We sell toys and gadgets online, mostly as gifts, and want a low-priced nano quadcopter drone that a beginner can fly in a living room. It should rest in the palm, hover steadily, flip and start from a throw.

Many buyers will crash it on the first day, and most returns of such toys are for damage in the post, broken propellers or propellers put back at the wrong corner. Owners must be able to change propellers by hand, without tools, and see which one goes where. Children will press, drop and poke the aircraft, so whatever stores its energy must be enclosed.

It must work with our present 2.4 GHz four-channel handset. It must also take our present charging lead, which gives 0.2 A up to 4.2 V through a round 2.0 × 0.6 mm plug, centre plus. It travels in a fixed compartment of our carton, and the blades must not touch the walls there.

| Need | Target or limit |
|---|---|
| Yearly volume | 200,000 |
| Carton compartment, blades in any position | 70 × 70 × 25 mm |
| Flying mass | 15 g at most |
| Hover on one charge | 0.07 h (4.2 minutes) |
| Power in hover | 5 W at most |
| Full-throttle lift near the end of a charge | at least 1.2 × weight |
| Fingertip press on the top, standing on a table | 50 N |
| Sideways knock near the ground | 15 N |
| Push on a propeller while fitting it | 30 N |
| Control range outdoors | 20 m |
| Openings toward the stored energy | stop a 1.5 mm ball |

**Design reasoning**

**Lift inside a 70 mm compartment**

The compartment sets the propellers. Four discs in a square take one motor spacing plus one diameter. If I fill the 70 mm, I get 34 mm propellers on a 36 mm square. They would need slightly less power, but their tips would touch the carton walls. I take 30 mm propellers with motors on a 45 mm diagonal, which is a 31.8 mm square. The discs clear each other by 1.8 mm and the whole sweep is 61.8 mm, so about 4 mm is left on each side for padding.

I aim at 12 g. The pieces add up to about 13 g: motors 5.2, cell 2.9, two shells 3.1, board with its parts 1.4, propellers 0.3 and screws 0.1. Each rotor therefore carries about 3.3 g in hover.

Brushless motors would last longer, but four of them need 24 power transistors. Brushed coreless motors need one each, and this is a cheap toy with short flights. I choose the 6 × 12 mm size, 20,000 rpm/V and 1.6 ohm, with the propeller directly on its 0.8 mm shaft.

I estimate 4.3 g of lift and 0.14 mN m per propeller at 47,000 rpm. At 51,000 rpm that becomes 0.14 × (51/47)² = 0.165 mN m. The motor's back voltage there is 2.55 V. From a 3.7 V cell, 1.15 V is left over 1.6 ohm plus four times the shared 0.25 ohm, or 0.44 A. At 0.48 mN m/A this gives 0.21 mN m, which covers the propeller and some friction. Total lift is then about 20 g, and an estimated 18 g at 3.5 V.

**The cell, and the belly it needs**

The charging lead's 4.2 V means one lithium cell. Hover at 5 W for 0.07 h takes 0.35 Wh, so I choose a 100 mAh pouch, 0.37 Wh, at most 14 × 16 × 7.5 mm. I could spend the spare mass up to 15 g on a bigger cell, but 18 g of lift over 15 g is 1.2, with nothing in hand, and the belly would deepen too.

The pouch lies under the middle of the board in a box with 0.15 mm of play to each wall. Its top is 1.4 mm below the board: 0.8 mm for the parts there and 0.6 mm for swelling. A 2 mm foam pad, squeezed to 1.4 mm, holds it. The floor is closed: 1 mm cooling slots would stop the 1.5 mm ball but let a pin through to the pouch, and a pierced pouch can burn.

**A board that is also the frame**

A moulded frame with a small board in the middle would need a third moulding and long leads to every motor. I make the board X-shaped instead, 0.8 mm glass-epoxy, with a ring round each motor. The motor leads then end on pads on the arm, 5 mm from the motor's axis.

The board can't do it alone. A 50 N press puts 12.5 N on each foot. At the screw hole, 8.1 mm inboard of the foot, 2.8 mm of board width is left, so the stress is 12.5 × 8.1 / (2.8 × 0.8² / 6) = 339 MPa, about what the laminate breaks at. So I clamp the board between two ABS shells that follow its outline, 1 mm and 0.95 mm thick. The belly stands 0.75 mm off the table at its marking dots, so it touches down and takes load if the arms bend that far.

At 200,000 a year both shells are injection moulded. Thermoformed skins would be cheaper to tool, but could not carry motor seats, screw spigots or clips. I keep undercuts out of both, so that each comes from a two-plate mould without slides. The canopy is painted red.

**Holding the motors through crashes**

Each motor passes through its ring in the board and into a collar in the canopy. The bore is 6.1 mm, and six ribs reaching in to 5.8 mm grip the 6 mm can. Lift pushes the can up against the collar's lip. Below, the lower shell forms a cage of four legs joined by a cross, 0.25 mm under the end cap, with a small foot on the motor's axis.

The cross matters. A 15 N knock at the height of the end cap acts 5.5 mm below the ring. One leg with a free end, hit on its flank and even counted as a full 2.4 × 1.1 mm rectangle, would see 15 × 5.5 / (1.1 × 2.4² / 6) = 78 MPa, more than ABS bears. Tied together, the four legs share it, and after about 0.1 mm they lean on the motor.

The two leads of each motor run up a vee behind the inner leg and along a trough in the arm.

**Propellers that owners can change**

Screwed-on propellers need a tool, so these press on. Three ribs in the nylon hub grip the shaft over about 3.4 mm, and the bore's floor stops the hub 0.4 mm above the motor. At 55,500 rpm on a full cell the tips run at 87 m/s. A plain nylon bar would see 1130 × 87² / 2 = 4.3 MPa at that speed, and damp nylon bears about 40 MPa, so spinning alone won't break the blades.

Both hands fit every shaft, so I mark them. One raised dot means clockwise and two mean anticlockwise, under the blades and on the belly toward each motor.

**Electronics and wiring**

Controller, gyro, radio and charge socket are on the board's upper face. The power switch is on the lower face at the tail, beside the cell. It is rated for 50 mA only, so it works two transistors that carry the motor current. A 2.5 A fuse protects the supply. The aerial is about 31 mm of wire, a quarter wave at 2.4 GHz, curled under the canopy.

**Putting it together and opening it again**

On the bench the motors stand in the board's rings while their leads are soldered; the cell lies alongside for its own. The board then goes on to the upturned canopy, whose four spigots locate it, and the motors push into their collars. The cell with its pad is folded over, and the lower shell clicks on.

Four 1 × 4 mm screws from below reach 2.9 mm into the spigots, and the propellers are pressed on last. Clips hold the shells together on the outer side of the motors, 13 mm beyond the screws. A peg through the board stops a shell that is turned end for end 2 mm short of closing, before it reaches the 1.4 mm switch. For repair, the screws come out and the clips are sprung off. The cell is soldered, so an owner can't easily replace it; that keeps a connector's mass and cost out.

**Against the brief**

- Volume: not shown yet. All shaped pieces are moulded, die-cut or made in board panels, but 11 soldered leads each make 2.2 million a year; mould cavities and bench time have to be worked out.
- Compartment: met in size, 61.8 × 61.8 × 20 mm in 70 × 70 × 25 mm; the padding that keeps the blades off the walls has still to be designed.
- Mass: met by estimate at about 13 g, a gram over my own aim.
- Hover time: to be tested. 0.1 Ah / 1.3 A = 0.077 h, but this empties the cell, and 1.3 A is an estimate.
- Hover power: to be tested; 3.7 V × 1.3 A = 4.8 W.
- Lift: to be tested; 18 / 13 is about 1.4.
- 50 N press: to be tested on the closed shells.
- 15 N knock: to be tested; the legs are slender.
- 30 N propeller push: missed on paper. If all of it reaches the bore's floor, the shaft's chamfered 0.6 mm end bears only on the rim of the 0.5 mm eye above it, at 30 / 0.086 = 350 MPa. The nylon yields, and even with the full 0.8 mm shaft bearing it sees 30 / 0.306 = 98 MPa, so the hub could sink on to the motor. A steel disc wider than the shaft must be moulded in above the bore. At 1.4 mm across, less the eye, it would bring the nylon down to 30 / 1.34 = 22 MPa. It adds cost, and its thickness and how the mould holds it have to be worked out. The model that follows doesn't have it yet, and that holds up release. Under the shaft's other end the motor's cap sees 30 / 0.28 = 107 MPa. Its glass-filled PBT bears about 120 MPa when cool but clearly less when warm, so the cap needs a steel plate under the shaft, which the motor's maker has to be asked for, and the push has to be tried on a warm motor.
- Range: to be tested, since curling the aerial costs some reach.
- 1.5 mm ball: met, with no slots under the pouch and the widest gap, beside the switch, only 0.5 mm high; how warm the pouch gets in the closed box has to be tested.
- Charging lead: met in plug size, with a 2.0 × 0.6 mm socket rated 0.5 A. 0.2 A is 2C for a 100 mAh pouch, twice the usual limit, so I specify a cell whose maker allows 2C charging. The plug's grip clears the switch's knob only if it is under 4.7 mm thick there, which has to be measured on the present lead.
- Handset: radio band provided for; binding to be tested.
- Low price: not costed.
- Crashes, drops and the post: not shown; blades, shells and the packed aircraft need drop tests.
- Steady hover, flips and throw start: gyro and lift are provided for; the control software has to be proved in flight.
- Propeller changes: no tool by design; the pull-off force and how well owners read the dots have to be tried.

The clips are another weak spot. Springing 0.25 mm over a free length of 3.1 mm, a 0.95 mm post strains up to 1.5 × 0.95 × 0.25 / 3.1² = 3.7 %. That is high for ABS. The screws do the clamping, but before release the lugs must overlap less or the posts become longer. The motor brushes will also wear; their life has to be measured, and I have yet to ask the buyer how many flights are needed.

design.py (build123d, millimetres) builds the pieces and their assembly, and ends with product, the parts list, where each made piece names the folder of its shop programs.

FILE: design.py
"""Nano quadcopter: an X-shaped flight board clamped between two moulded shells, with four coreless motors. The tail is +x."""

import functools
import math

from build123d import *


# Layout
DIAGONAL = 45
ARM = DIAGONAL / 2
ARM_ANGLES = (45, 135, 225, 315)
CORNERS = ("rear right", "front right", "front left", "rear left")
SENSES = (-1, 1, -1, 1)  # 1 turns anticlockwise, seen from above
BLADE_ANGLES = (48, 135, 43, 136)
WAIST = 19.6
SIDE_R = 14.8
SIDE_CENTRE = WAIST / 2 + SIDE_R
POD_R, NECK_R = 4.55, 1
WALL = 0.9  # the thinnest wall that fills in ABS
CANOPY_WALL, HULL_WALL = 1, 0.95
DRAFT = 1.5

# Flight board
BOARD_Z, BOARD_T = 10.8, 0.8
DECK_Z = BOARD_Z + BOARD_T
BOARD_RING_D, BOARD_HOLE_D = 6.2, 3
MOTOR_PADS = ((17.5, -0.85), (17.5, 0.85))  # plus and minus, along and across the arm
CELL_PADS = ((1.2, -4.6), (-1.2, -4.6))  # plus and minus
AERIAL_PAD = (6.6, -6.4)

# Cell, size 751416 at its largest: 1.68 cm3 for 0.37 Wh, or 220 Wh/l
CELL_L, CELL_W, CELL_H, CELL_R = 14, 16, 7.5, 1.5
CELL_HEAD_W, CELL_HEAD_H, TAPE_T = 1.2, 5.9, 0.08
CELL_PLAY = 0.15  # to each wall, at the floor
CELL_GAP = 1.4  # to the board: 0.8 for its parts and 0.6 for the pouch to swell
CELL_Z = BOARD_Z - CELL_GAP - CELL_H
PAD_L, PAD_W, PAD_T, PAD_CORNER_R = 13.8, 12, 2, 2.5  # foam over the pouch, as cut; it is squeezed to the gap

# Canopy
CANOPY_FORM = (4, 3.4, 0.75)  # rise in the middle, rise toward the pods, fullness
SHOULDER_R, SHOULDER_Z = 4.25, 14.4
COLLAR_R, COLLAR_TOP_R, COLLAR_Z = 3.65, 3.4, 16
MOUTH_R, MOUTH_ROUND = 2.2, 0.45
LUG_W, LUG_R, LUG_H = 2.8, 5.15, 0.9
HOOD_W, HOOD_Z = 5.3, 15.15  # wide enough for a full wall beside the socket
STEP_W, STEP_Z = 8.4, 14.1
HOOD_FROM, HOOD_TO = 4.5, 10

# Lower shell
HULL_FORM = (5.2, 2.9, 2)  # drop in the middle, drop toward the pods, fullness
BOX_L, BOX_W = (size + 2 * (CELL_PLAY + HULL_WALL) for size in (CELL_L, CELL_W))
BOX_Z = CELL_Z - HULL_WALL
BOX_R, BOX_EDGE_R, BOX_BLEND = 1.5, 0.9, 0.5
RING_Z, RING_R = 8.6, 4.25
FOOT_Z = 1.5
LEG_R, LEG_TOP_R = 4.2, 4.35
LEG_W, LEG_TOP_W = 1.85, 2.45
LEG_SET, LEG_TOP_SET = 0.6, 0.75  # the inner leg stands off for the leads behind it, with a full wall
CAGE_R, CAGE_TOP_R = 3.1, 3.25
PIP_D = 2
CLIP_ARC, CLIP_WINDOW_ARC = 82, 59
CLIP_R, CLIP_T = 4.9, 0.95  # thick enough to fill
CLIP_ROOT_Z, CLIP_Z = 8.65, 13.8
CLIP_FREE_Z, RELIEF_ARC = 9.6, 94  # the posts stand free of the ring from this height
CLIP_PLAY, CLIP_RAMP, CLIP_RAMP_H = 0.2, 0.35, 0.5  # over the lug, and the lead-in
LAMP_W, LAMP_H = 2.5, 1
CHANNEL_R, CHANNEL_DEPTH = 1.3, 0.65  # the vee for the motor's leads: its root, and how far it lies beyond the bore
KEY_AT, KEY_D, KEY_H, KEY_HOLE_D = (-8.15, -4.3), 1.4, 2, 1.7  # turned round, the shell stops on this peg 0.6 short of the switch

# Dots that pair each propeller with its corner: one for clockwise, two for anticlockwise
DOTS = {-1: 1, 1: 2}
DOT_D, DOT_H, DOT_PITCH = 0.8, 0.2, 1.2
BLADE_DOT_AT, BELLY_DOT_AT = 3.6, 8  # from the shaft, and along the arm

# Screws, TAPPING 1x4: 2.9 deep in the spigots, and 0.5 off the floor
SCREW_AT, SCREW_Z = 14.4, 8.9  # along the arm, and the head's seat
SCREW_D, SCREW_L, SCREW_HEAD_D, SCREW_HEAD_H = 1, 4, 1.9, 0.83
PILOT_D, CLEAR_D, COUNTERBORE_D = 0.8, 1.25, 2.4
SPIGOT_D, SPIGOT_H = 2.8, 1.6
RECESS_Z = DECK_Z - SPIGOT_H - 0.2  # clear of the spigot's end, so that the screw clamps the board
CANOPY_BOSS_D = 3.6
CANOPY_WEB, HULL_WEB = (SCREW_AT - 0.5, SCREW_AT + 0.5), (SCREW_AT - 2.2, SCREW_AT + 2.4)  # from and to, along the arm

# Coreless motor 0612; heights from its end cap
MOTOR_D, MOTOR_L, MOTOR_Z = 6, 12, 3.1
SEAT_D, SEAT_RIB_D, SEAT_RIBS = 6.1, 5.8, 6  # the can crushes the ribs
MOTOR_FLOAT = 0.25  # over the cage's cross
NOSE_D, NOSE_H = 4.1, 0.7
SEAT_Z = MOTOR_Z + MOTOR_L - NOSE_H
CAN_T, CAP_H = 0.25, 0.5
SHAFT_D, SHAFT_FROM, SHAFT_OUT = 0.8, 0.75, 4.2
TUBE_D, TUBE_Z, BUSH_D, BUSH_L = 2, 3.3, 1.6, 1
MAGNET_D, MAGNET_L = 4.1, 7
CUP_D, CUP_T, CUP_Z, CUP_L = 5.1, 0.3, 2.3, 8.4
COMMUTATOR_D, BRUSH_Z, BRUSH_ROOM_D = 1.4, 1.2, 4.2
END_PLAY = 0.15  # the propeller lifts the rotor until its hub bears on the lower bush

# Propeller
PROP_D = 30
PROP_Z, BLADE_Z, HEIGHT = 15.5, 18.25, 20
HUB_D, STEM_D, CROWN_D, BAND_H = 3.05, 2.7, 1.2, 1.7
PROP_BORE, PROP_RIB_D, PROP_RIBS = 0.86, 0.7, 3  # the shaft crushes the ribs
PROP_STOP_Z = MOTOR_Z + MOTOR_L + SHAFT_OUT  # the bore's floor keeps the hub off the motor
EYE_D = 0.5
EDGE_T = 0.25
BLADE = [  # radius, width seen from above, blade angle, thickness; as thin as nylon fills
    (0.6, 2.1, 20, 0.7), (2, 2.55, 20, 0.7), (3.6, 3.2, 18, 0.65), (5.6, 3.8, 14.5, 0.62), (8, 4.15, 11.5, 0.6), (10.4, 4.05, 9.5, 0.6),
    (12.3, 3.5, 8.5, 0.6), (13.6, 2.65, 8, 0.6), (14.4, 1.75, 8, 0.55), (14.85, 0.85, 8, 0.4), (PROP_D / 2, 0.25, 8, 0.28)]

# Charge socket, DC 2.0 x 0.6
SOCKET_X = 9.8  # its mouth
SOCKET_L, SOCKET_W, SOCKET_H = 5.2, 3.2, 2.5
SOCKET_BORE, SOCKET_PIN = 2.05, 0.6
SOCKET_LUG_X, SOCKET_LUG_L, SOCKET_SPAN = -2.4, 1.4, 6

# Slide switch, MSK-12C02
SWITCH_X = 8.4  # in the tail's wall, beside the cell and not over it
SWITCH_L, SWITCH_W, SWITCH_H = 6.7, 2.7, 1.4
KNOB_W, KNOB_L, KNOB_H, SWITCH_TRAVEL = 1.3, 1.5, 0.8, 1.5
SWITCH_PINS = (-2.25, 0.75, 2.25)
SWITCH_TABS = [(x * 1.1, y * 3.65) for x in (-1, 1) for y in (-1, 1)]
NOTCH_W, NOTCH_TAB_W, NOTCH_H, NOTCH_TAB_H = 7.2, 8.6, 1.55, 0.5  # in the lower shell, for the case and its soldered tabs

# Leads
MOTOR_LEAD_D, CELL_LEAD_D, AERIAL_D = 0.5, 0.7, 0.5
RISER_X, RISER_Y = -3.3, 0.4  # the motor's leads, between its can and the inner leg

UP = (Align.CENTER, Align.CENTER, Align.MIN)
DOWN = (Align.CENTER, Align.CENTER, Align.MAX)


def polar(r, angle, z=0.0):
    return Vector(r * math.cos(math.radians(angle)), r * math.sin(math.radians(angle)), z)


def on_arms(along, z=0.0):
    """A place on each arm, with x pointing outward."""
    return [Location(polar(along, angle, z), angle) for angle in ARM_ANGLES]


def crown(p, form, inset):
    """Height of a shell over its rim: oval across the arms, domed in the middle, and leaning in at the rim for draft."""
    middle, outer, fullness = form
    lean = 0.1
    depths = [max(math.hypot(p.X - c.X, p.Y - c.Y) - SIDE_R - inset, 1e-9) for c in (polar(SIDE_CENTRE, a) for a in range(0, 360, 90))]
    swell = lambda depth: math.sqrt(depth + lean**2) - lean
    share = swell(1 / sum(1 / d for d in depths)) / swell((WAIST / 2 - inset) / 4)
    outward = math.sin(math.pi / 2 * math.hypot(p.X, p.Y) / (ARM - 2)) ** 2
    return (middle + (outer - middle) * outward - inset) * math.tanh(fullness * share) / math.tanh(fullness)


@functools.cache
def cushion(form, inset, z, way):
    """The X-shaped body of a shell on the level z, bulging up (way 1) or down (-1). One eighth is lofted through sections that fan out from the centre of a side's arc."""
    centre, fan, count, steps = Vector(SIDE_CENTRE, 0, z), 55, 16, 8
    sections = []
    for k in range(count + 1):
        angle = fan * k / count * (0.5 + 0.5 * k / count)
        reach = SIDE_CENTRE * math.sin(math.pi / 4) / math.sin(math.radians(45 + angle)) - SIDE_R - inset

        def point(q):
            p = centre + polar(SIDE_R + inset + reach * q * (q + 0.15) / 1.15, 180 - angle)
            return p + Vector(0, 0, way * crown(p, form, inset) * (q > 0))

        ends = [(point(0.001) - point(0)) * 1000, (point(1) - point(0.999)) * 1000]
        places = [i / steps for i in range(steps + 1)]
        sections.append(Edge.make_spline([point(q) for q in places], ends, parameters=places, scale=False))
    skin = Shell.make_loft([Wire([s]) for s in sections]).face()
    rim = min(skin.edges(), key=lambda e: abs(e.position_at(0.5).Z - z))
    tip, ridge = sections[-1].position_at(0), sections[-1].position_at(1)
    under = Vector(ridge.X, ridge.Y, z)
    end = Face(Wire([sections[-1], Edge.make_line(ridge, under), Edge.make_line(under, tip)]))
    eight = lambda shape: [s.rotate(Axis.Z, a) for s in (shape, shape.mirror(Plane.XZ)) for a in range(0, 360, 90)]
    floor = Face(Wire([*eight(rim), *eight(Edge.make_line(under, tip))]))
    return Solid(Shell([*eight(skin), *eight(end), floor])).fix()


def room(form, wall, z, way, web):
    """The hollow of a shell, less a web across each arm at its screw."""
    with BuildPart() as part:
        add(cushion(form, wall, z, way))
        with BuildSketch(Plane.XY.offset(z - 0.1 * way)):
            with Locations(*on_arms(sum(web) / 2)):
                Rectangle(web[1] - web[0], 9)
        extrude(amount=6 * way, taper=-DRAFT, mode=Mode.SUBTRACT)
    return part.part


@functools.cache
def pod():
    """The stepped collar over a motor."""
    with BuildPart() as part:
        with BuildSketch(Plane.XZ) as profile:
            Polygon((0, DECK_Z), (POD_R, DECK_Z), (SHOULDER_R, SHOULDER_Z - 0.4), (COLLAR_R, SHOULDER_Z + 0.2), (COLLAR_TOP_R, COLLAR_Z), (0, COLLAR_Z), align=None)
            for r, radius in ((SHOULDER_R, 1.3), (COLLAR_R, 0.35), (COLLAR_TOP_R, 0.5)):
                fillet([v for v in profile.vertices() if abs(v.X - r) < 0.001], radius)
        revolve(axis=Axis.Z)
    return part.part


def crush_ribs(tip_d, count, depth):
    """Vee ribs that point into a bore."""
    with BuildSketch() as ribs:
        with PolarLocations(tip_d / 2, count):
            Polygon((0, 0), (depth, -depth), (depth, depth), align=None)
    return ribs.sketch


@functools.cache
def motor_seat():
    """The motor's ribbed push fit with its lead-in, the lip that it stops against, and the rounded mouth."""
    r, top = SEAT_D / 2, SEAT_Z
    with BuildPart() as part:
        with BuildSketch(Plane.XZ):
            with BuildLine():
                rim, throat = (MOUTH_R + MOUTH_ROUND, COLLAR_Z), (MOUTH_R, COLLAR_Z - MOUTH_ROUND)
                Polyline(rim, (0, COLLAR_Z), (0, DECK_Z), (r + 0.4, DECK_Z), (r + 0.05, DECK_Z + 0.6), (r, top), (MOUTH_R - 0.05, top), throat)
                RadiusArc(throat, rim, MOUTH_ROUND + 0.05)
            make_face()
        revolve(axis=Axis.Z)
        extrude(Pos(Z=DECK_Z) * crush_ribs(SEAT_RIB_D, SEAT_RIBS, 0.35), amount=top - DECK_Z, mode=Mode.SUBTRACT)
        with Locations((0, 0, DECK_Z)):
            Cone(r + 0.3, SEAT_RIB_D / 2 - 0.1, 1, align=UP)
    return part.part


def socket_pocket():
    """Room under the hood for the socket and its solder lugs, open to the rear."""
    with BuildPart() as part:
        with BuildSketch(Plane.XY.offset(DECK_Z)):
            with Locations((SOCKET_X - SOCKET_L - 0.5, 0)):
                Rectangle(SOCKET_L + 1.5, SOCKET_W + 0.3, align=(Align.MIN, Align.CENTER))
        extrude(amount=SOCKET_H + 0.05, taper=1)
        with BuildSketch(Plane.XY.offset(DECK_Z)):
            with Locations((HOOD_TO - 0.1 - WALL, 0)):
                Rectangle(3, STEP_W - 2 * WALL, align=(Align.MAX, Align.CENTER))
        lugs = extrude(amount=STEP_Z - CANOPY_WALL - DECK_Z, taper=DRAFT, mode=Mode.PRIVATE)
        add(lugs.fillet(0.7, lugs.edges().group_by(Axis.Z)[-1].filter_by(Axis.X)))
    return part.part


@functools.cache
def make_canopy():
    with BuildPart() as hood:
        for width, top, back in ((HOOD_W, HOOD_Z, HOOD_TO), (STEP_W, STEP_Z, HOOD_TO - 0.1)):
            with BuildSketch(Plane.XY.offset(DECK_Z)):
                with Locations((back, 0)):
                    Rectangle(back - HOOD_FROM, width, align=(Align.MAX, Align.CENTER))
            block = extrude(amount=top - DECK_Z, taper=DRAFT, mode=Mode.PRIVATE)
            add(block.fillet(0.25, block.edges().group_by(Axis.Z)[-1]))
    with BuildPart() as hollow:
        add(room(CANOPY_FORM, CANOPY_WALL, DECK_Z, 1, CANOPY_WEB))
        with Locations(*on_arms(SCREW_AT, DECK_Z)):
            Cone(CANOPY_BOSS_D / 2, CANOPY_BOSS_D / 2 + 0.05, 3, align=UP, mode=Mode.SUBTRACT)
        with Locations(*on_arms(ARM, DECK_Z)):
            Cone(POD_R - 0.2, POD_R - 0.5, SEAT_Z - DECK_Z, align=UP, mode=Mode.SUBTRACT)
    with BuildPart() as part:
        add(cushion(CANOPY_FORM, 0, DECK_Z, 1))
        with Locations(*on_arms(ARM)):
            add(pod())
        fillet([e for e in part.edges().filter_by(GeomType.BSPLINE) if e.center().Z > DECK_Z + 0.1 and math.hypot(e.center().X, e.center().Y) > ARM - POD_R - 0.2], NECK_R)
        add(hood.part)
        add(hollow.part, mode=Mode.SUBTRACT)
        add(socket_pocket(), mode=Mode.SUBTRACT)
        # Lugs for the clips
        with BuildSketch(Plane.XY.offset(DECK_Z)):
            with BuildSketch(mode=Mode.PRIVATE) as lug:
                Circle(LUG_R)
                with Locations((LUG_R, 0)):
                    Rectangle(3, LUG_W, mode=Mode.INTERSECT)
                fillet(lug.vertices().group_by(Axis.X)[-1], 0.4)
            with Locations(*on_arms(ARM)):
                add(lug.sketch)
        extrude(amount=LUG_H)
        with Locations(*on_arms(ARM)):
            add(motor_seat(), mode=Mode.SUBTRACT)
        # Spigots that locate board and lower shell, with the screws' pilot holes
        spigot = Cone(SPIGOT_D / 2 - 0.03, SPIGOT_D / 2, SPIGOT_H, align=DOWN, mode=Mode.PRIVATE)
        with Locations(*on_arms(SCREW_AT, DECK_Z)):
            add(spigot.chamfer(0.2, None, spigot.edges().sort_by(Axis.Z)[:1]))
        with Locations(*on_arms(SCREW_AT, DECK_Z - SPIGOT_H)):
            Cylinder(PILOT_D / 2, SCREW_Z + SCREW_L + 0.5 - DECK_Z + SPIGOT_H, align=UP, mode=Mode.SUBTRACT)
            Cone(PILOT_D / 2 + 0.12, PILOT_D / 2, 0.2, align=UP, mode=Mode.SUBTRACT)
    return part.part


def wedge(arc, *levels):
    """A sector about a motor's axis, arc wide at the rim, through levels of height and the draft that each side gains there."""
    with BuildPart() as part:
        for z, gain in levels:
            half = arc / 2 + math.degrees(gain / CLIP_R)
            with BuildSketch(Plane.XY.offset(z)):
                Polygon(*[polar(r, side * half) for r, side in ((3, 1), (3, -1), (9, -1), (9, 1))], align=None)
        loft(ruled=True)
    return part.part


def clip_window():
    """The opening of a clip, whose top edge catches over the lug."""
    return wedge(CLIP_WINDOW_ARC, (RING_Z - 0.5, 0.07), (DECK_Z + LUG_H + CLIP_PLAY, -0.05))


@functools.cache
def clip_relief():
    """The gap between a ring and its clip, which lets the posts spring over their whole length."""
    with BuildPart() as part:
        with BuildSketch(Plane.XZ.rotated((0, 0, -RELIEF_ARC / 2))) as profile:
            Polygon((CAGE_TOP_R + WALL + 0.03, CLIP_FREE_Z), (CLIP_R - 0.07, CLIP_FREE_Z), (CLIP_R - 0.05, BOARD_Z), (CAGE_TOP_R + WALL, BOARD_Z), align=None)
            fillet(profile.vertices().group_by(Axis.Y)[0], 0.3)
        revolve(axis=Axis.Z, revolution_arc=RELIEF_ARC)
    return part.part


@functools.cache
def legs():
    """The tapered cross that the motor's room hollows into four legs."""
    with BuildPart() as part:
        for z, r, width, set_out in ((FOOT_Z, LEG_R, LEG_W, LEG_SET), (BOARD_Z - 1.3, LEG_TOP_R, LEG_TOP_W, LEG_TOP_SET)):
            with BuildSketch(Plane.XY.offset(z)):
                SlotOverall(2 * r, width, rotation=90)
                with Locations((-set_out / 2, 0)):
                    SlotOverall(2 * r + set_out, width)
        loft(ruled=True)
        fillet(part.edges().group_by(Axis.Z)[0], 0.3)
    return part.part


@functools.cache
def cage():
    """The ring under a pod, four round-backed legs on a cross, the pip that it stands on, and the clip."""
    outer = CLIP_R + CLIP_T
    with BuildPart() as clip:
        with BuildSketch(Plane.XZ) as profile:
            Polygon((RING_R - 0.3, CLIP_ROOT_Z), (outer - 0.06, CLIP_ROOT_Z), (outer, BOARD_Z), (outer - 0.03, CLIP_Z),
                    (CLIP_R + CLIP_RAMP, CLIP_Z), (CLIP_R, CLIP_Z - CLIP_RAMP_H), (CLIP_R - 0.05, BOARD_Z), (RING_R - 0.3, BOARD_Z), align=None)
            fillet(profile.vertices().group_by(Axis.Y)[0].sort_by(Axis.X)[-1], 1.1)
        revolve(axis=Axis.Z)
        loop = wedge(CLIP_ARC, (RING_Z - 0.5, -0.07), (BOARD_Z, 0), (CLIP_Z + 0.05, -0.07))
        add(loop.fillet(0.6, loop.edges().group_by(Axis.Z)[-1].filter_by(Axis.Y, reverse=True)), mode=Mode.INTERSECT)
        add(clip_window(), mode=Mode.SUBTRACT)
    with BuildPart() as part:
        with Locations((0, 0, RING_Z)):
            Cone(RING_R, POD_R, BOARD_Z - RING_Z, align=UP)
        add(legs())
        pip = Cone(PIP_D / 2 - 0.15, PIP_D / 2, FOOT_Z + 0.5, align=UP, mode=Mode.PRIVATE)
        add(pip.fillet(0.4, pip.edges().sort_by(Axis.Z)[:1]))
        add(clip.part)
        add(clip_relief(), mode=Mode.SUBTRACT)
    return part.part


@functools.cache
def cage_room():
    """Room for the motor, with a vee toward the arm that gathers its leads as the shell goes on, and the notch that the lamp shines through."""
    floor = MOTOR_Z - MOTOR_FLOAT
    centre = CAGE_R + CHANNEL_DEPTH - CHANNEL_R
    flank = math.degrees(math.acos((CAGE_R - CHANNEL_R) / centre))
    with BuildPart() as part:
        for z, r in ((floor, CAGE_R), (BOARD_Z, CAGE_TOP_R)):
            root = CHANNEL_R + r - CAGE_R
            bore = [polar(r, a) for a in (180 - flank, 0, 180 + flank)]
            vee = [Vector(-centre, 0) + polar(root, 180 + a) for a in (flank, 0, -flank)]
            with BuildSketch(Plane.XY.offset(z)):
                with BuildLine():
                    ThreePointArc(*bore)
                    Line(bore[-1], vee[0])
                    ThreePointArc(*vee)
                    Line(vee[-1], bore[0])
                make_face()
        loft(ruled=True)
        fillet(part.edges().group_by(Axis.Z)[0], 0.35)
        with BuildSketch(Plane.XY.offset(BOARD_Z)):
            Rectangle(POD_R + 1, LAMP_W, align=(Align.MIN, Align.CENTER))
            Circle(POD_R + 0.1, mode=Mode.INTERSECT)
        extrude(amount=-LAMP_H)
    return part.part


def belly(inset, floor):
    """The box for the cell."""
    with BuildPart() as part:
        for z in (floor, BOARD_Z):
            grow = (z - BOX_Z) * math.tan(math.radians(1)) - inset
            with BuildSketch(Plane.XY.offset(z)):
                RectangleRounded(BOX_L + 2 * grow, BOX_W + 2 * grow, BOX_R + grow)
        loft()
        fillet(part.edges().group_by(Axis.Z)[0], 0.4 if inset else BOX_EDGE_R)
    return part.part


def switch_notch():
    with BuildPart() as part:
        for width, depth in ((NOTCH_W, NOTCH_H), (NOTCH_TAB_W, NOTCH_TAB_H)):
            with BuildSketch(Plane.XY.offset(BOARD_Z)):
                with Locations((WAIST / 2 - 0.5, 0)):
                    Rectangle(2.8, width)
            extrude(amount=-depth, taper=2 * DRAFT)
    return part.part


def key_peg():
    """A rib on the nose's wall, and on it the peg that passes through the board."""
    with BuildPart() as part:
        with BuildSketch(Plane.XY.offset(BOARD_Z)):
            with Locations(KEY_AT):
                SlotCenterPoint((-1, 0), (0, 0), KEY_D + 0.1)
        extrude(amount=-HULL_FORM[0], taper=-0.5)
        add(cushion(HULL_FORM, HULL_WALL / 2, BOARD_Z, -1), mode=Mode.INTERSECT)
        peg = Cone(KEY_D / 2, KEY_D / 2 - 0.04, KEY_H, align=UP, mode=Mode.PRIVATE)
        with Locations((*KEY_AT, BOARD_Z)):
            add(peg.chamfer(0.2, None, peg.edges().sort_by(Axis.Z)[-1:]))
    return part.part


@functools.cache
def screw_hole():
    """Counterbore and clearance hole from the belly, and the recess for the spigot."""
    with BuildPart() as part:
        with BuildSketch(Plane.XZ):
            Polygon((0, BOX_Z), (COUNTERBORE_D / 2 + 0.1, BOX_Z), (COUNTERBORE_D / 2 - 0.05, SCREW_Z), (CLEAR_D / 2 + 0.02, SCREW_Z), (CLEAR_D / 2, RECESS_Z),
                    (BOARD_HOLE_D / 2 - 0.03, RECESS_Z), (BOARD_HOLE_D / 2, BOARD_Z), (0, BOARD_Z), align=None)
        revolve(axis=Axis.Z)
    return part.part


@functools.cache
def make_lower_shell():
    with BuildPart() as part:
        add(cushion(HULL_FORM, 0, BOARD_Z, -1))
        add(belly(0, BOX_Z))
        fillet([e for e in part.edges(Select.NEW) if e.center().Z < BOARD_Z - 1], BOX_BLEND)
        with Locations(*on_arms(ARM)):
            add(cage())
        fillet([e for e in part.edges().filter_by(GeomType.BSPLINE) if RING_Z + 0.7 < e.center().Z < BOARD_Z - 0.7 and ARM - POD_R < math.hypot(e.center().X, e.center().Y) < ARM - 3], NECK_R)
        # The hollow runs on through each neck as a trough for the motor's leads
        add(room(HULL_FORM, HULL_WALL, BOARD_Z, -1, HULL_WEB), mode=Mode.SUBTRACT)
        add(belly(HULL_WALL, CELL_Z), mode=Mode.SUBTRACT)
        with Locations(*on_arms(ARM)):
            add(cage_room(), mode=Mode.SUBTRACT)
        add(switch_notch(), mode=Mode.SUBTRACT)
        add(key_peg())
        with Locations(*on_arms(SCREW_AT)):
            add(screw_hole(), mode=Mode.SUBTRACT)
        # Dots toward each motor
        for place, sense in zip(on_arms(BELLY_DOT_AT, BOX_Z), SENSES):
            with Locations(place), GridLocations(0, DOT_PITCH, 1, DOTS[sense]):
                Cone(DOT_D / 2 - 0.1, DOT_D / 2, DOT_H, align=DOWN)
    return part.part


def blade_section(r, width, angle, thick):
    """A cambered section with a blunt land at each edge; the leading edge is at +y."""
    spots = [-1, -0.8, -0.45, 0, 0.45, 0.8, 1]
    mean = lambda u: BLADE_Z + u * width / 2 * math.tan(math.radians(angle)) + 0.03 * width * (1 - u * u)
    half = lambda u: (EDGE_T + (thick - EDGE_T) * (1 - u**4) * (1 + 0.15 * u)) / 2
    back, face = ([Vector(r, u * width / 2, mean(u) + side * half(u)) for u in spots] for side in (1, -1))
    return Face(Wire([Edge.make_spline(back, parameters=spots), Edge.make_line(back[-1], face[-1]), Edge.make_spline(face[::-1], parameters=spots), Edge.make_line(face[0], back[0])]))


@functools.cache
def rotor():
    """Hub and blades, for turning anticlockwise."""
    low, high = BLADE_Z - BAND_H / 2, BLADE_Z + BAND_H / 2
    with BuildPart() as part:
        with BuildSketch(Plane.XZ):
            with BuildLine():
                Polyline((CROWN_D / 2, HEIGHT), (0, HEIGHT), (0, PROP_Z), (STEM_D / 2 - 0.05, PROP_Z), (STEM_D / 2, low - 0.2), (HUB_D / 2, low), (HUB_D / 2, high))
                RadiusArc((HUB_D / 2, high), (CROWN_D / 2, HEIGHT), -1.6)
            make_face()
        revolve(axis=Axis.Z)
        blade = loft([blade_section(*row) for row in BLADE], mode=Mode.PRIVATE)
        with PolarLocations(0, 2):
            add(blade)
        with BuildSketch(Plane.XY.offset(PROP_Z)):
            Circle(PROP_BORE / 2)
            add(crush_ribs(PROP_RIB_D, PROP_RIBS, 0.15), mode=Mode.SUBTRACT)
        extrude(amount=PROP_STOP_Z - PROP_Z, mode=Mode.SUBTRACT)
        with Locations((0, 0, PROP_Z)):
            Cone(PROP_BORE / 2 + 0.15, PROP_RIB_D / 2 - 0.05, 0.5, align=UP, mode=Mode.SUBTRACT)
        with Locations((0, 0, PROP_STOP_Z)):
            Cone(EYE_D / 2, EYE_D / 2 - 0.01, HEIGHT - PROP_STOP_Z, align=UP, mode=Mode.SUBTRACT)
    return part.part


def blade_dots(sense):
    """Under the root of both blades, so that they balance."""
    with BuildPart() as part:
        with PolarLocations(0, 2):
            with Locations(*[(BLADE_DOT_AT + k * DOT_PITCH, 0, BLADE_Z) for k in range(DOTS[sense])]):
                Cone(DOT_D / 2 - 0.2, DOT_D / 2, 2 * DOT_H, align=DOWN)
    return part.part


@functools.cache
def make_propeller_ccw():
    with BuildPart() as part:
        add(rotor())
        add(blade_dots(1))
    return part.part


@functools.cache
def make_propeller_cw():
    with BuildPart() as part:
        add(mirror(rotor(), Plane.XZ, mode=Mode.PRIVATE))
        add(blade_dots(-1))
    return part.part


def board_outline():
    with BuildSketch() as outline:
        Circle(ARM - 2)
        with PolarLocations(SIDE_CENTRE, 4):
            Circle(SIDE_R, mode=Mode.SUBTRACT)
        with Locations(*on_arms(ARM)):
            Circle(POD_R)
        fillet([v for v in outline.vertices() if ARM - POD_R < math.hypot(v.X, v.Y) < ARM - 3], NECK_R)
        with Locations(*on_arms(ARM)):
            Circle(BOARD_RING_D / 2, mode=Mode.SUBTRACT)
        with Locations(*on_arms(SCREW_AT)):
            Circle(BOARD_HOLE_D / 2, mode=Mode.SUBTRACT)
        with Locations(KEY_AT):
            Circle(KEY_HOLE_D / 2, mode=Mode.SUBTRACT)
    return outline.sketch


def make_flight_board():
    with BuildPart() as part:
        extrude(board_outline(), amount=BOARD_T)
    return part.part


def make_cell_pad():
    with BuildPart() as part:
        with BuildSketch():
            RectangleRounded(PAD_L, PAD_W, PAD_CORNER_R)
        extrude(amount=PAD_T)
    return part.part


def sleeve(outside, inside, length):
    with BuildPart() as part:
        with BuildSketch():
            Circle(outside / 2)
            Circle(inside / 2, mode=Mode.SUBTRACT)
        extrude(amount=length)
    return part.part


def make_motor_can():
    """The drawn can, with the tube that carries magnet and bushes."""
    r, shoulder = MOTOR_D / 2, MOTOR_L - NOSE_H
    with BuildPart() as part:
        with BuildSketch(Plane.XZ) as profile:
            Polygon((r - CAN_T, CAP_H), (r, CAP_H), (r, shoulder), (NOSE_D / 2, shoulder), (NOSE_D / 2, MOTOR_L), (BUSH_D / 2, MOTOR_L), (BUSH_D / 2, TUBE_Z),
                    (TUBE_D / 2, TUBE_Z), (TUBE_D / 2, shoulder - CAN_T), (r - CAN_T, shoulder - CAN_T), align=None)
            fillet([group.sort_by(Axis.X)[-1] for group in profile.vertices().group_by(Axis.Y)[-2:]], 0.25)
        revolve(axis=Axis.Z)
    return part.part


def make_motor_cap():
    with BuildPart() as part:
        Cylinder(MOTOR_D / 2 - 0.05, CAP_H, align=UP)
        with Locations(*[(-MOTOR_D / 2, side * RISER_Y) for side in (1, -1)]):
            Cylinder(MOTOR_LEAD_D / 2 + 0.05, CAP_H, align=UP, mode=Mode.SUBTRACT)
        with Locations((0, 0, CAP_H)):
            Cylinder(MOTOR_D / 2 - CAN_T, CUP_Z - 0.3 - CAP_H, align=UP)
        with Locations((0, 0, SHAFT_FROM)):
            Cylinder(BRUSH_ROOM_D / 2, CUP_Z, align=UP, mode=Mode.SUBTRACT)
    return part.part


def make_motor_brush():
    with BuildPart() as part:
        with BuildSketch():
            with Locations((-0.4, COMMUTATOR_D / 2)):
                Rectangle(BRUSH_ROOM_D, 0.1, align=(Align.MIN, Align.MIN))
            Circle(BRUSH_ROOM_D / 2, mode=Mode.INTERSECT)
        extrude(amount=0.5)
    return part.part


def make_motor_shaft():
    with BuildPart() as part:
        with Locations((0, 0, SHAFT_FROM)):
            Cylinder(SHAFT_D / 2, MOTOR_L + SHAFT_OUT - SHAFT_FROM, align=UP)
        chamfer(part.edges().filter_by(GeomType.CIRCLE), 0.1)
    return part.part


def make_motor_winding():
    """The cup winding on its commutator, whose hub ends in the thrust collar."""
    r, top, collar = CUP_D / 2, CUP_Z + CUP_L, TUBE_Z - END_PLAY
    with BuildPart() as part:
        with BuildSketch(Plane.XZ):
            Polygon((SHAFT_D / 2, BRUSH_Z - 0.2), (COMMUTATOR_D / 2, BRUSH_Z - 0.2), (COMMUTATOR_D / 2, CUP_Z), (r, CUP_Z), (r, top), (r - CUP_T, top), (r - CUP_T, CUP_Z + 0.6),
                    (COMMUTATOR_D / 2, CUP_Z + 0.6), (COMMUTATOR_D / 2, collar), (SHAFT_D / 2, collar), align=None)
        revolve(axis=Axis.Z)
    return part.part


def cell_head(grow):
    """Plan of the cell's head, where its tabs and protection strip lie."""
    with BuildSketch(Plane.XY.offset(CELL_H - CELL_HEAD_H)) as head:
        with Locations((0, CELL_W / 2 - CELL_HEAD_W)):
            Rectangle(CELL_L - 2 * CELL_R - 0.4 + 2 * grow, CELL_HEAD_W - TAPE_T + grow, align=(Align.CENTER, Align.MIN))
        fillet(head.vertices().group_by(Axis.Y)[-1], 0.5 + grow)
    return head.sketch


def make_cell():
    with BuildPart() as part:
        with Locations((0, -CELL_HEAD_W / 2)):
            Box(CELL_L, CELL_W - CELL_HEAD_W, CELL_H, align=UP)
        fillet(part.edges(), CELL_R)
        extrude(cell_head(0), amount=2 * CELL_HEAD_H - CELL_H)
    return part.part


def make_tab_tape():
    with BuildPart() as part:
        extrude(cell_head(TAPE_T) - cell_head(0), amount=2 * CELL_HEAD_H - CELL_H)
    return part.part


def make_charge_socket():
    with BuildPart() as part:
        Box(SOCKET_L, SOCKET_W, SOCKET_H, align=(Align.MAX, Align.CENTER, Align.MIN))
        with Locations((SOCKET_LUG_X, 0)):
            Box(SOCKET_LUG_L, SOCKET_SPAN, 0.15, align=UP)
            Box(SOCKET_LUG_L, SOCKET_W + 0.3, 1.2, align=UP)
        with BuildSketch(Plane.YZ):
            with Locations((0, SOCKET_H / 2)):
                Circle(SOCKET_BORE / 2)
        extrude(amount=0.6 - SOCKET_L, mode=Mode.SUBTRACT)
        with BuildSketch(Plane.YZ.offset(-0.8)):
            with Locations((0, SOCKET_H / 2)):
                Circle(SOCKET_PIN / 2)
        extrude(amount=1.2 - SOCKET_L)
    return part.part


def make_switch_case():
    with BuildPart() as part:
        Box(SWITCH_W, SWITCH_L, SWITCH_H, align=DOWN)
        with Locations(*[(-SWITCH_W / 2, y) for y in SWITCH_PINS]):
            Box(1.8, 0.4, 0.15, align=DOWN)
        with Locations(*SWITCH_TABS):
            Box(0.5, 0.7, 0.15, align=DOWN)
        with Locations((0, 0, -SWITCH_H / 2)):
            Box(SWITCH_W - 0.8, 2 * KNOB_W + SWITCH_TRAVEL, KNOB_H + 0.1, mode=Mode.SUBTRACT)
            Box(SWITCH_W, KNOB_W + SWITCH_TRAVEL + 0.2, KNOB_H + 0.1, align=(Align.MIN, Align.CENTER, Align.CENTER), mode=Mode.SUBTRACT)
    return part.part


def make_switch_knob():
    with BuildPart() as part:
        Box(SWITCH_W - 0.9, 2 * KNOB_W, KNOB_H)
        Box(SWITCH_W / 2 + KNOB_L, KNOB_W, KNOB_H, align=(Align.MIN, Align.CENTER, Align.CENTER))
    return part.part


def make_screw():
    with BuildPart() as part:
        with BuildSketch(Plane.XZ) as profile:
            Polygon((0, -SCREW_L), (0.1, -SCREW_L), (SCREW_D / 2, 0.8 * SCREW_D - SCREW_L), (SCREW_D / 2, 0), (SCREW_HEAD_D / 2, 0), (SCREW_HEAD_D / 2, SCREW_HEAD_H), (0, SCREW_HEAD_H), align=None)
            fillet(profile.vertices().group_by(Axis.Y)[-1].sort_by(Axis.X)[-1], 0.35)
        revolve(axis=Axis.Z)
        with BuildSketch(Plane.XY.offset(SCREW_HEAD_H)):
            Rectangle(1.1, 0.25)
            Rectangle(0.25, 1.1)
        extrude(amount=-0.5, mode=Mode.SUBTRACT)
    return part.part


def bend(start, way, turn, radius, angle=90):
    """Points and directions of a lead along an arc that leaves start along way and turns toward turn."""
    angles = [math.radians(angle * k / 2) for k in range(3)]
    return [(start + (way * math.sin(a) + turn * (1 - math.cos(a))) * radius, way * math.cos(a) + turn * math.sin(a)) for a in angles]


def lead(d, finish, points, place=Location()):
    plane = Plane(place)
    spot = lambda p: [round(v, 3) for v in plane.from_local_coords(p)]
    heading = lambda way: [round(v, 3) for v in plane.from_local_coords(way) - plane.origin]
    return {"d": d, "finish": finish, "through": [["airframe", spot(p), heading(way)] for p, way in points]}


def motor_lead(place, pad, finish):
    """From the side of the end cap, up the vee behind the inner leg and along the trough to its pad on the arm."""
    x, z, radius = Vector(1, 0, 0), Vector(0, 0, 1), 3.1 * MOTOR_LEAD_D
    riser = Vector(RISER_X, math.copysign(RISER_Y, pad[1]))
    end = Vector(pad[0] - ARM, pad[1], BOARD_Z - MOTOR_LEAD_D / 2)
    inward = Vector(end.X - riser.X, end.Y - riser.Y).normalized()
    out = [(p, -way) for p, way in bend(riser + z * (MOTOR_Z + 1.1), -z, x, radius, 36)[::-1]]
    return lead(MOTOR_LEAD_D, finish, [*out, *bend(riser + z * (end.Z - radius), z, inward, radius), (end, inward)], place)


def cell_lead(pad, finish):
    """From the cell's head over the foam to its pad, in a lane that the board's parts leave free; long enough to lay the cell over beside the board."""
    y, z, radius = Vector(0, 1, 0), Vector(0, 0, 1), 3.1 * CELL_LEAD_D
    level = BOARD_Z - CELL_LEAD_D / 2
    over = bend(Vector(pad[0], (CELL_W - CELL_HEAD_W) / 2 - radius, level), y, -z, radius)
    head = Vector(pad[0], (CELL_W - CELL_HEAD_W) / 2, CELL_Z + CELL_HEAD_H)
    return lead(CELL_LEAD_D, finish, [(head, z), *[(p, -way) for p, way in over[::-1]], (Vector(pad[0], pad[1] - 0.7, level), -y)])


def aerial():
    """A quarter wave of wire, curled under the canopy over the chips."""
    curl, closing, level = 5.4, 0.3, DECK_Z + 1.6
    loop = [(polar(curl - k * closing, a, level), polar(1, a - 95)) for k, a in enumerate(range(270, -46, -45))]
    return lead(AERIAL_D, "white plastic", [(Vector(*AERIAL_PAD, DECK_Z + AERIAL_D / 2), Vector(-1, 0.3, 0.3).normalized()), *loop])


if __name__ == "__main__":
    motors = on_arms(ARM, MOTOR_Z)
    rotors = [Location(polar(ARM, arm), blade) for arm, blade in zip(ARM_ANGLES, BLADE_ANGLES)]
    can, cap, brush, shaft, winding, screw = make_motor_can(), make_motor_cap(), make_motor_brush(), make_motor_shaft(), make_motor_winding(), make_screw()
    magnet, bush = sleeve(MAGNET_D, TUBE_D, MAGNET_L), sleeve(BUSH_D, SHAFT_D + 0.03, BUSH_L)
    knob_at = (SWITCH_X, -SWITCH_TRAVEL / 2, BOARD_Z - SWITCH_H / 2)
    assembly = Compound(children=[
        Location() * make_lower_shell(),  # Lower shell-1
        Location() * make_canopy(),  # Canopy-1
        Location((0, 0, BOARD_Z)) * make_flight_board(),  # Flight board-1
        Location((SOCKET_X, 0, DECK_Z)) * make_charge_socket(),  # Charge socket-1
        Location((SWITCH_X, 0, BOARD_Z)) * make_switch_case(),  # Switch case-1
        Location(knob_at) * make_switch_knob(),  # Switch knob-1
        Location((0, -CELL_HEAD_W / 2, BOARD_Z - PAD_T)) * make_cell_pad(),  # Cell pad-1
        Location((0, 0, CELL_Z)) * make_cell(),  # Cell-1
        Location((0, 0, CELL_Z)) * make_tab_tape(),  # Tab tape-1
        *[place * can for place in motors],  # Motor can
        *[place * cap for place in motors],  # Motor cap
        *[place * Pos(Z=TUBE_Z + 0.2) * magnet for place in motors],  # Motor magnet
        *[place * Pos(Z=z) * bush for place in motors for z in (TUBE_Z, MOTOR_L - BUSH_L)],  # Motor bush
        *[place * Location((0, 0, BRUSH_Z), angle) * brush for place in motors for angle in (0, 180)],  # Motor brush
        *[place * shaft for place in motors],  # Motor shaft
        *[place * winding for place in motors],  # Motor winding
        *[place * make_propeller_cw() for place in rotors[::2]],  # Propeller CW
        *[place * make_propeller_ccw() for place in rotors[1::2]],  # Propeller CCW
        *[place * Rot(X=180) * screw for place in on_arms(SCREW_AT, SCREW_Z)],  # Screw
    ])

    MOTOR = "coreless DC motor 0612, 3.7 V 0.5 A, 20000 rpm/V, 1.6 ohm, 0.8 mm shaft"  # bought in two hands, two of each
    SWITCH = "slide switch MSK-12C02 without pegs, 12 V 50 mA"
    numbers = (1, 2, 3, 4)
    propellers = ("Propeller CW-1", "Propeller CCW-1", "Propeller CW-2", "Propeller CCW-2")
    motor_parts = lambda n: [*(f"Motor {part}-{n}" for part in ("can", "cap", "magnet", "shaft", "winding")), *(f"Motor {part}-{k}" for part in ("bush", "brush") for k in (2 * n - 1, 2 * n))]
    lead_colours = {-1: ("red plastic", "blue plastic"), 1: ("white plastic", "black plastic")}  # plus and minus
    turns = lambda *counts: {corner: sense * 360 * count for corner, sense, count in zip(CORNERS, SENSES, counts)}
    above, below = [0, 0, 1], [0, 0, -1]

    product = {
        "name": "Nano quadcopter",
        "yearly": 200000,
        "pieces": {
            "Lower shell": {"folder": "lower_shell", "material": "ABS", "finish": "#bfc1cc plastic"},
            "Canopy": {"folder": "canopy", "material": "ABS", "finish": "#cc1a22 paint"},
            "Propeller CW": {"folder": "propeller_cw", "material": "PA6", "finish": "#e6e4e0 plastic"},
            "Propeller CCW": {"folder": "propeller_ccw", "material": "PA6", "finish": "#e6e4e0 plastic"},
            "Flight board": {"folder": "flight_board", "material": "FR4", "finish": "#dcd8d0 plastic"},
            "Cell pad": {"folder": "cell_pad", "material": "foam", "finish": "black foam"},
            "Motor can": {"bought": MOTOR, "material": "steel", "finish": "nickel", "grams": 0.5},
            "Motor cap": {"bought": MOTOR, "material": "PBT-GF30", "finish": "#e4ece4 plastic", "grams": 0.04},
            "Motor magnet": {"bought": MOTOR, "material": "neodymium", "finish": "blackened steel", "grams": 0.48},
            "Motor bush": {"bought": MOTOR, "material": "sintered bronze", "finish": "bronze", "grams": 0.01},
            "Motor brush": {"bought": MOTOR, "material": "phosphor bronze", "finish": "bronze", "grams": 0.001},
            "Motor shaft": {"bought": MOTOR, "material": "stainless steel 420", "finish": "stainless steel", "grams": 0.06},
            "Motor winding": {"bought": MOTOR, "material": "copper", "finish": "copper", "grams": 0.2},
            "Cell": {"bought": "lithium polymer pouch cell 751416, 3.7 V 100 mAh 25C, rated for 2C charging, with protection board", "finish": "aluminium", "grams": 2.9},
            "Tab tape": {"bought": "polyimide insulating tape, 4 mm wide", "finish": "#d9961a plastic", "grams": 0.01},  # the cell comes with it on
            "Charge socket": {"bought": "DC power jack 2.0 x 0.6, surface mount, 0.5 A", "finish": "black plastic", "grams": 0.08},
            "Switch case": {"bought": SWITCH, "finish": "nickel", "grams": 0.06},
            "Switch knob": {"bought": SWITCH, "finish": "black plastic", "grams": 0.01},
            "Screw": {"bought": "TAPPING 1x4"},
        },
        "bodies": {
            "airframe": ["Lower shell-1"],
            **{f"{corner} rotor": [f"Motor shaft-{n}", f"Motor winding-{n}", propeller] for corner, n, propeller in zip(CORNERS, numbers, propellers)},
            "knob": ["Switch knob-1"],
        },
        "joins": [
            ["Lower shell-1", "Canopy-1", "snap"],
            ["Charge socket-1", "Flight board-1", "solder"],
            ["Switch case-1", "Flight board-1", "solder"],
            ["Cell pad-1", "Flight board-1", "glue"],
            ["Cell-1", "Cell pad-1", "glue"],
            ["Tab tape-1", "Cell-1", "glue"],
            # Both press fits bear on crush ribs only; the bores themselves are clear.
            *[[f"Motor can-{n}", "Canopy-1", "press"] for n in numbers],
            *[[propeller, f"Motor shaft-{n}", "press"] for n, propeller in zip(numbers, propellers)],
        ],
        "joints": [
            *[{"name": corner, "type": "hinge", "on": "airframe", "moves": f"{corner} rotor", "at": list(polar(ARM, angle, MOTOR_Z + MOTOR_L)), "axis": above} for corner, angle in zip(CORNERS, ARM_ANGLES)],
            {"name": "power", "type": "slide", "on": "airframe", "moves": "knob", "at": knob_at, "axis": [0, 1, 0], "range": [0, SWITCH_TRAVEL], "holds_by": ["Switch knob-1", "Switch case-1"]},
        ],
        "stops": [{"joint": "power", "at": end, "between": ["Switch knob-1", "Switch case-1"]} for end in (0, SWITCH_TRAVEL)],
        # Each propeller lifts about 4.3 g at 47,000 rpm and takes 0.14 mN m there. Cell, fuse, shunt and transistors have 0.25 ohm together.
        # Full throttle, with that sag: 55,500 rpm and 24 g on a full cell, 51,000 rpm and 20 g at 3.7 V, 18 g at 3.5 V, for 13 g of aircraft. Hover takes 1.3 A.
        "drives": [{"joint": corner, "by": [f"Motor can-{n}", f"Motor shaft-{n}"], "rated": 0.00017, "peak": 0.0006, "speed": 51000 * 6, "brake": False} for corner, n in zip(CORNERS, numbers)],
        "balances": True,
        # Rails
        #   BAT, 3.7 V, 2.5 A: the cell with its protection board, by the red and black leads to J1, then the slow 2.5 A fuse F1; the return runs through the shunt R15.
        #     It is charged through the socket J2, centre plus, with 0.2 A to 4.2 V. Charger and charge lamp are in the USB lead, an accessory like the handset.
        #   VM, 3.7 V, 2 A at full throttle: from BAT through the P-MOSFETs Q5 and Q6, whose gates the slide switch SW1 pulls down; off, they cut motors and logic.
        #   +3V0, 30 mA: from VM through the regulator U4, for controller U1, gyro and accelerometer U2 (I2C) and radio U3 (SPI).
        # Loads
        #   Motors, 0.5 A each (2 A stalled): red or white lead to VM on pad 1 of M1 to M4, blue or black to pad 2 and the low-side MOSFETs Q1 to Q4 (5.7 A); flyback diodes D1 to D4.
        #     U1 reads the shunt and stops all four when a propeller is caught; all four stalled draw 5.6 A, which opens F1.
        #   Lamps D5 to D8 under the board's rings, blue at the nose and red at the tail, sunk by U1. Aerial: 30 mm of wire on J3.
        #   There are no brakes or encoders.
        "cables": [
            *[motor_lead(place, pad, colour) for place, sense in zip(on_arms(ARM), SENSES) for pad, colour in zip(MOTOR_PADS, lead_colours[sense])],
            cell_lead(CELL_PADS[0], "red plastic"),
            cell_lead(CELL_PADS[1], "black plastic"),
            aerial(),
        ],
        # All leads are soldered on the bench, before the board meets the canopy: the motors stand in their rings, and the cell lies beside the board.
        "order": [
            {"put": ["Canopy-1"]},
            {"group": "board", "steps": [
                {"put": ["Flight board-1"]},
                {"put": ["Charge socket-1"], "from": above, "travel": 10},
                {"put": ["Switch case-1", "Switch knob-1"], "from": below, "travel": 10},
                *[{"put": motor_parts(n), "from": below, "travel": 20} for n in numbers]]},
            {"put": ["@board"], "from": below, "travel": 15},
            {"group": "cell", "steps": [{"put": ["Cell-1"]}, {"put": ["Tab tape-1"], "from": [0, 1, 0], "travel": 5}, {"put": ["Cell pad-1"], "from": above, "travel": 5}]},
            {"put": ["@cell"], "from": below, "travel": 15},
            {"put": ["Lower shell-1"], "from": below, "travel": 20},
            {"put": [f"Screw-{n}" for n in numbers], "from": below, "travel": 20},
            {"put": list(propellers), "from": above, "travel": 10},
        ],
        "show": [
            {"move": {"power": SWITCH_TRAVEL}, "seconds": 0.5},
            {"light": True, "seconds": 0.3},
            {"move": turns(1, 1, 1, 1), "seconds": 1, "steady": True},
            {"move": turns(5, 5, 5, 5), "seconds": 1.6, "steady": True},
            {"move": turns(9, 8, 8, 9), "seconds": 1.3, "steady": True},
            {"move": turns(13, 11, 12, 12), "seconds": 1.3, "steady": True},
        ],
        # Loads: a fingertip on the canopy, a propeller being pressed on, and a knock on a foot.
        # The propeller is pressed by its hub alone; the blades bear only their lift
        "spec": {"grams": 12, "volts": 3.7, "watts": 5, "run_hours": 0.07, "loads": [
            {"on": "Canopy-1", "newtons": 50, "way": below, "at": [0, 0, DECK_Z + CANOPY_FORM[0]]},
            {"on": propellers[0], "newtons": 30, "way": below, "at": list(polar(ARM - CROWN_D / 2, ARM_ANGLES[0], HEIGHT))},
            {"on": "Lower shell-1", "newtons": 15, "way": list(polar(-1, ARM_ANGLES[0])), "at": list(polar(ARM + LEG_R, ARM_ANGLES[0], MOTOR_Z))}]},
    }
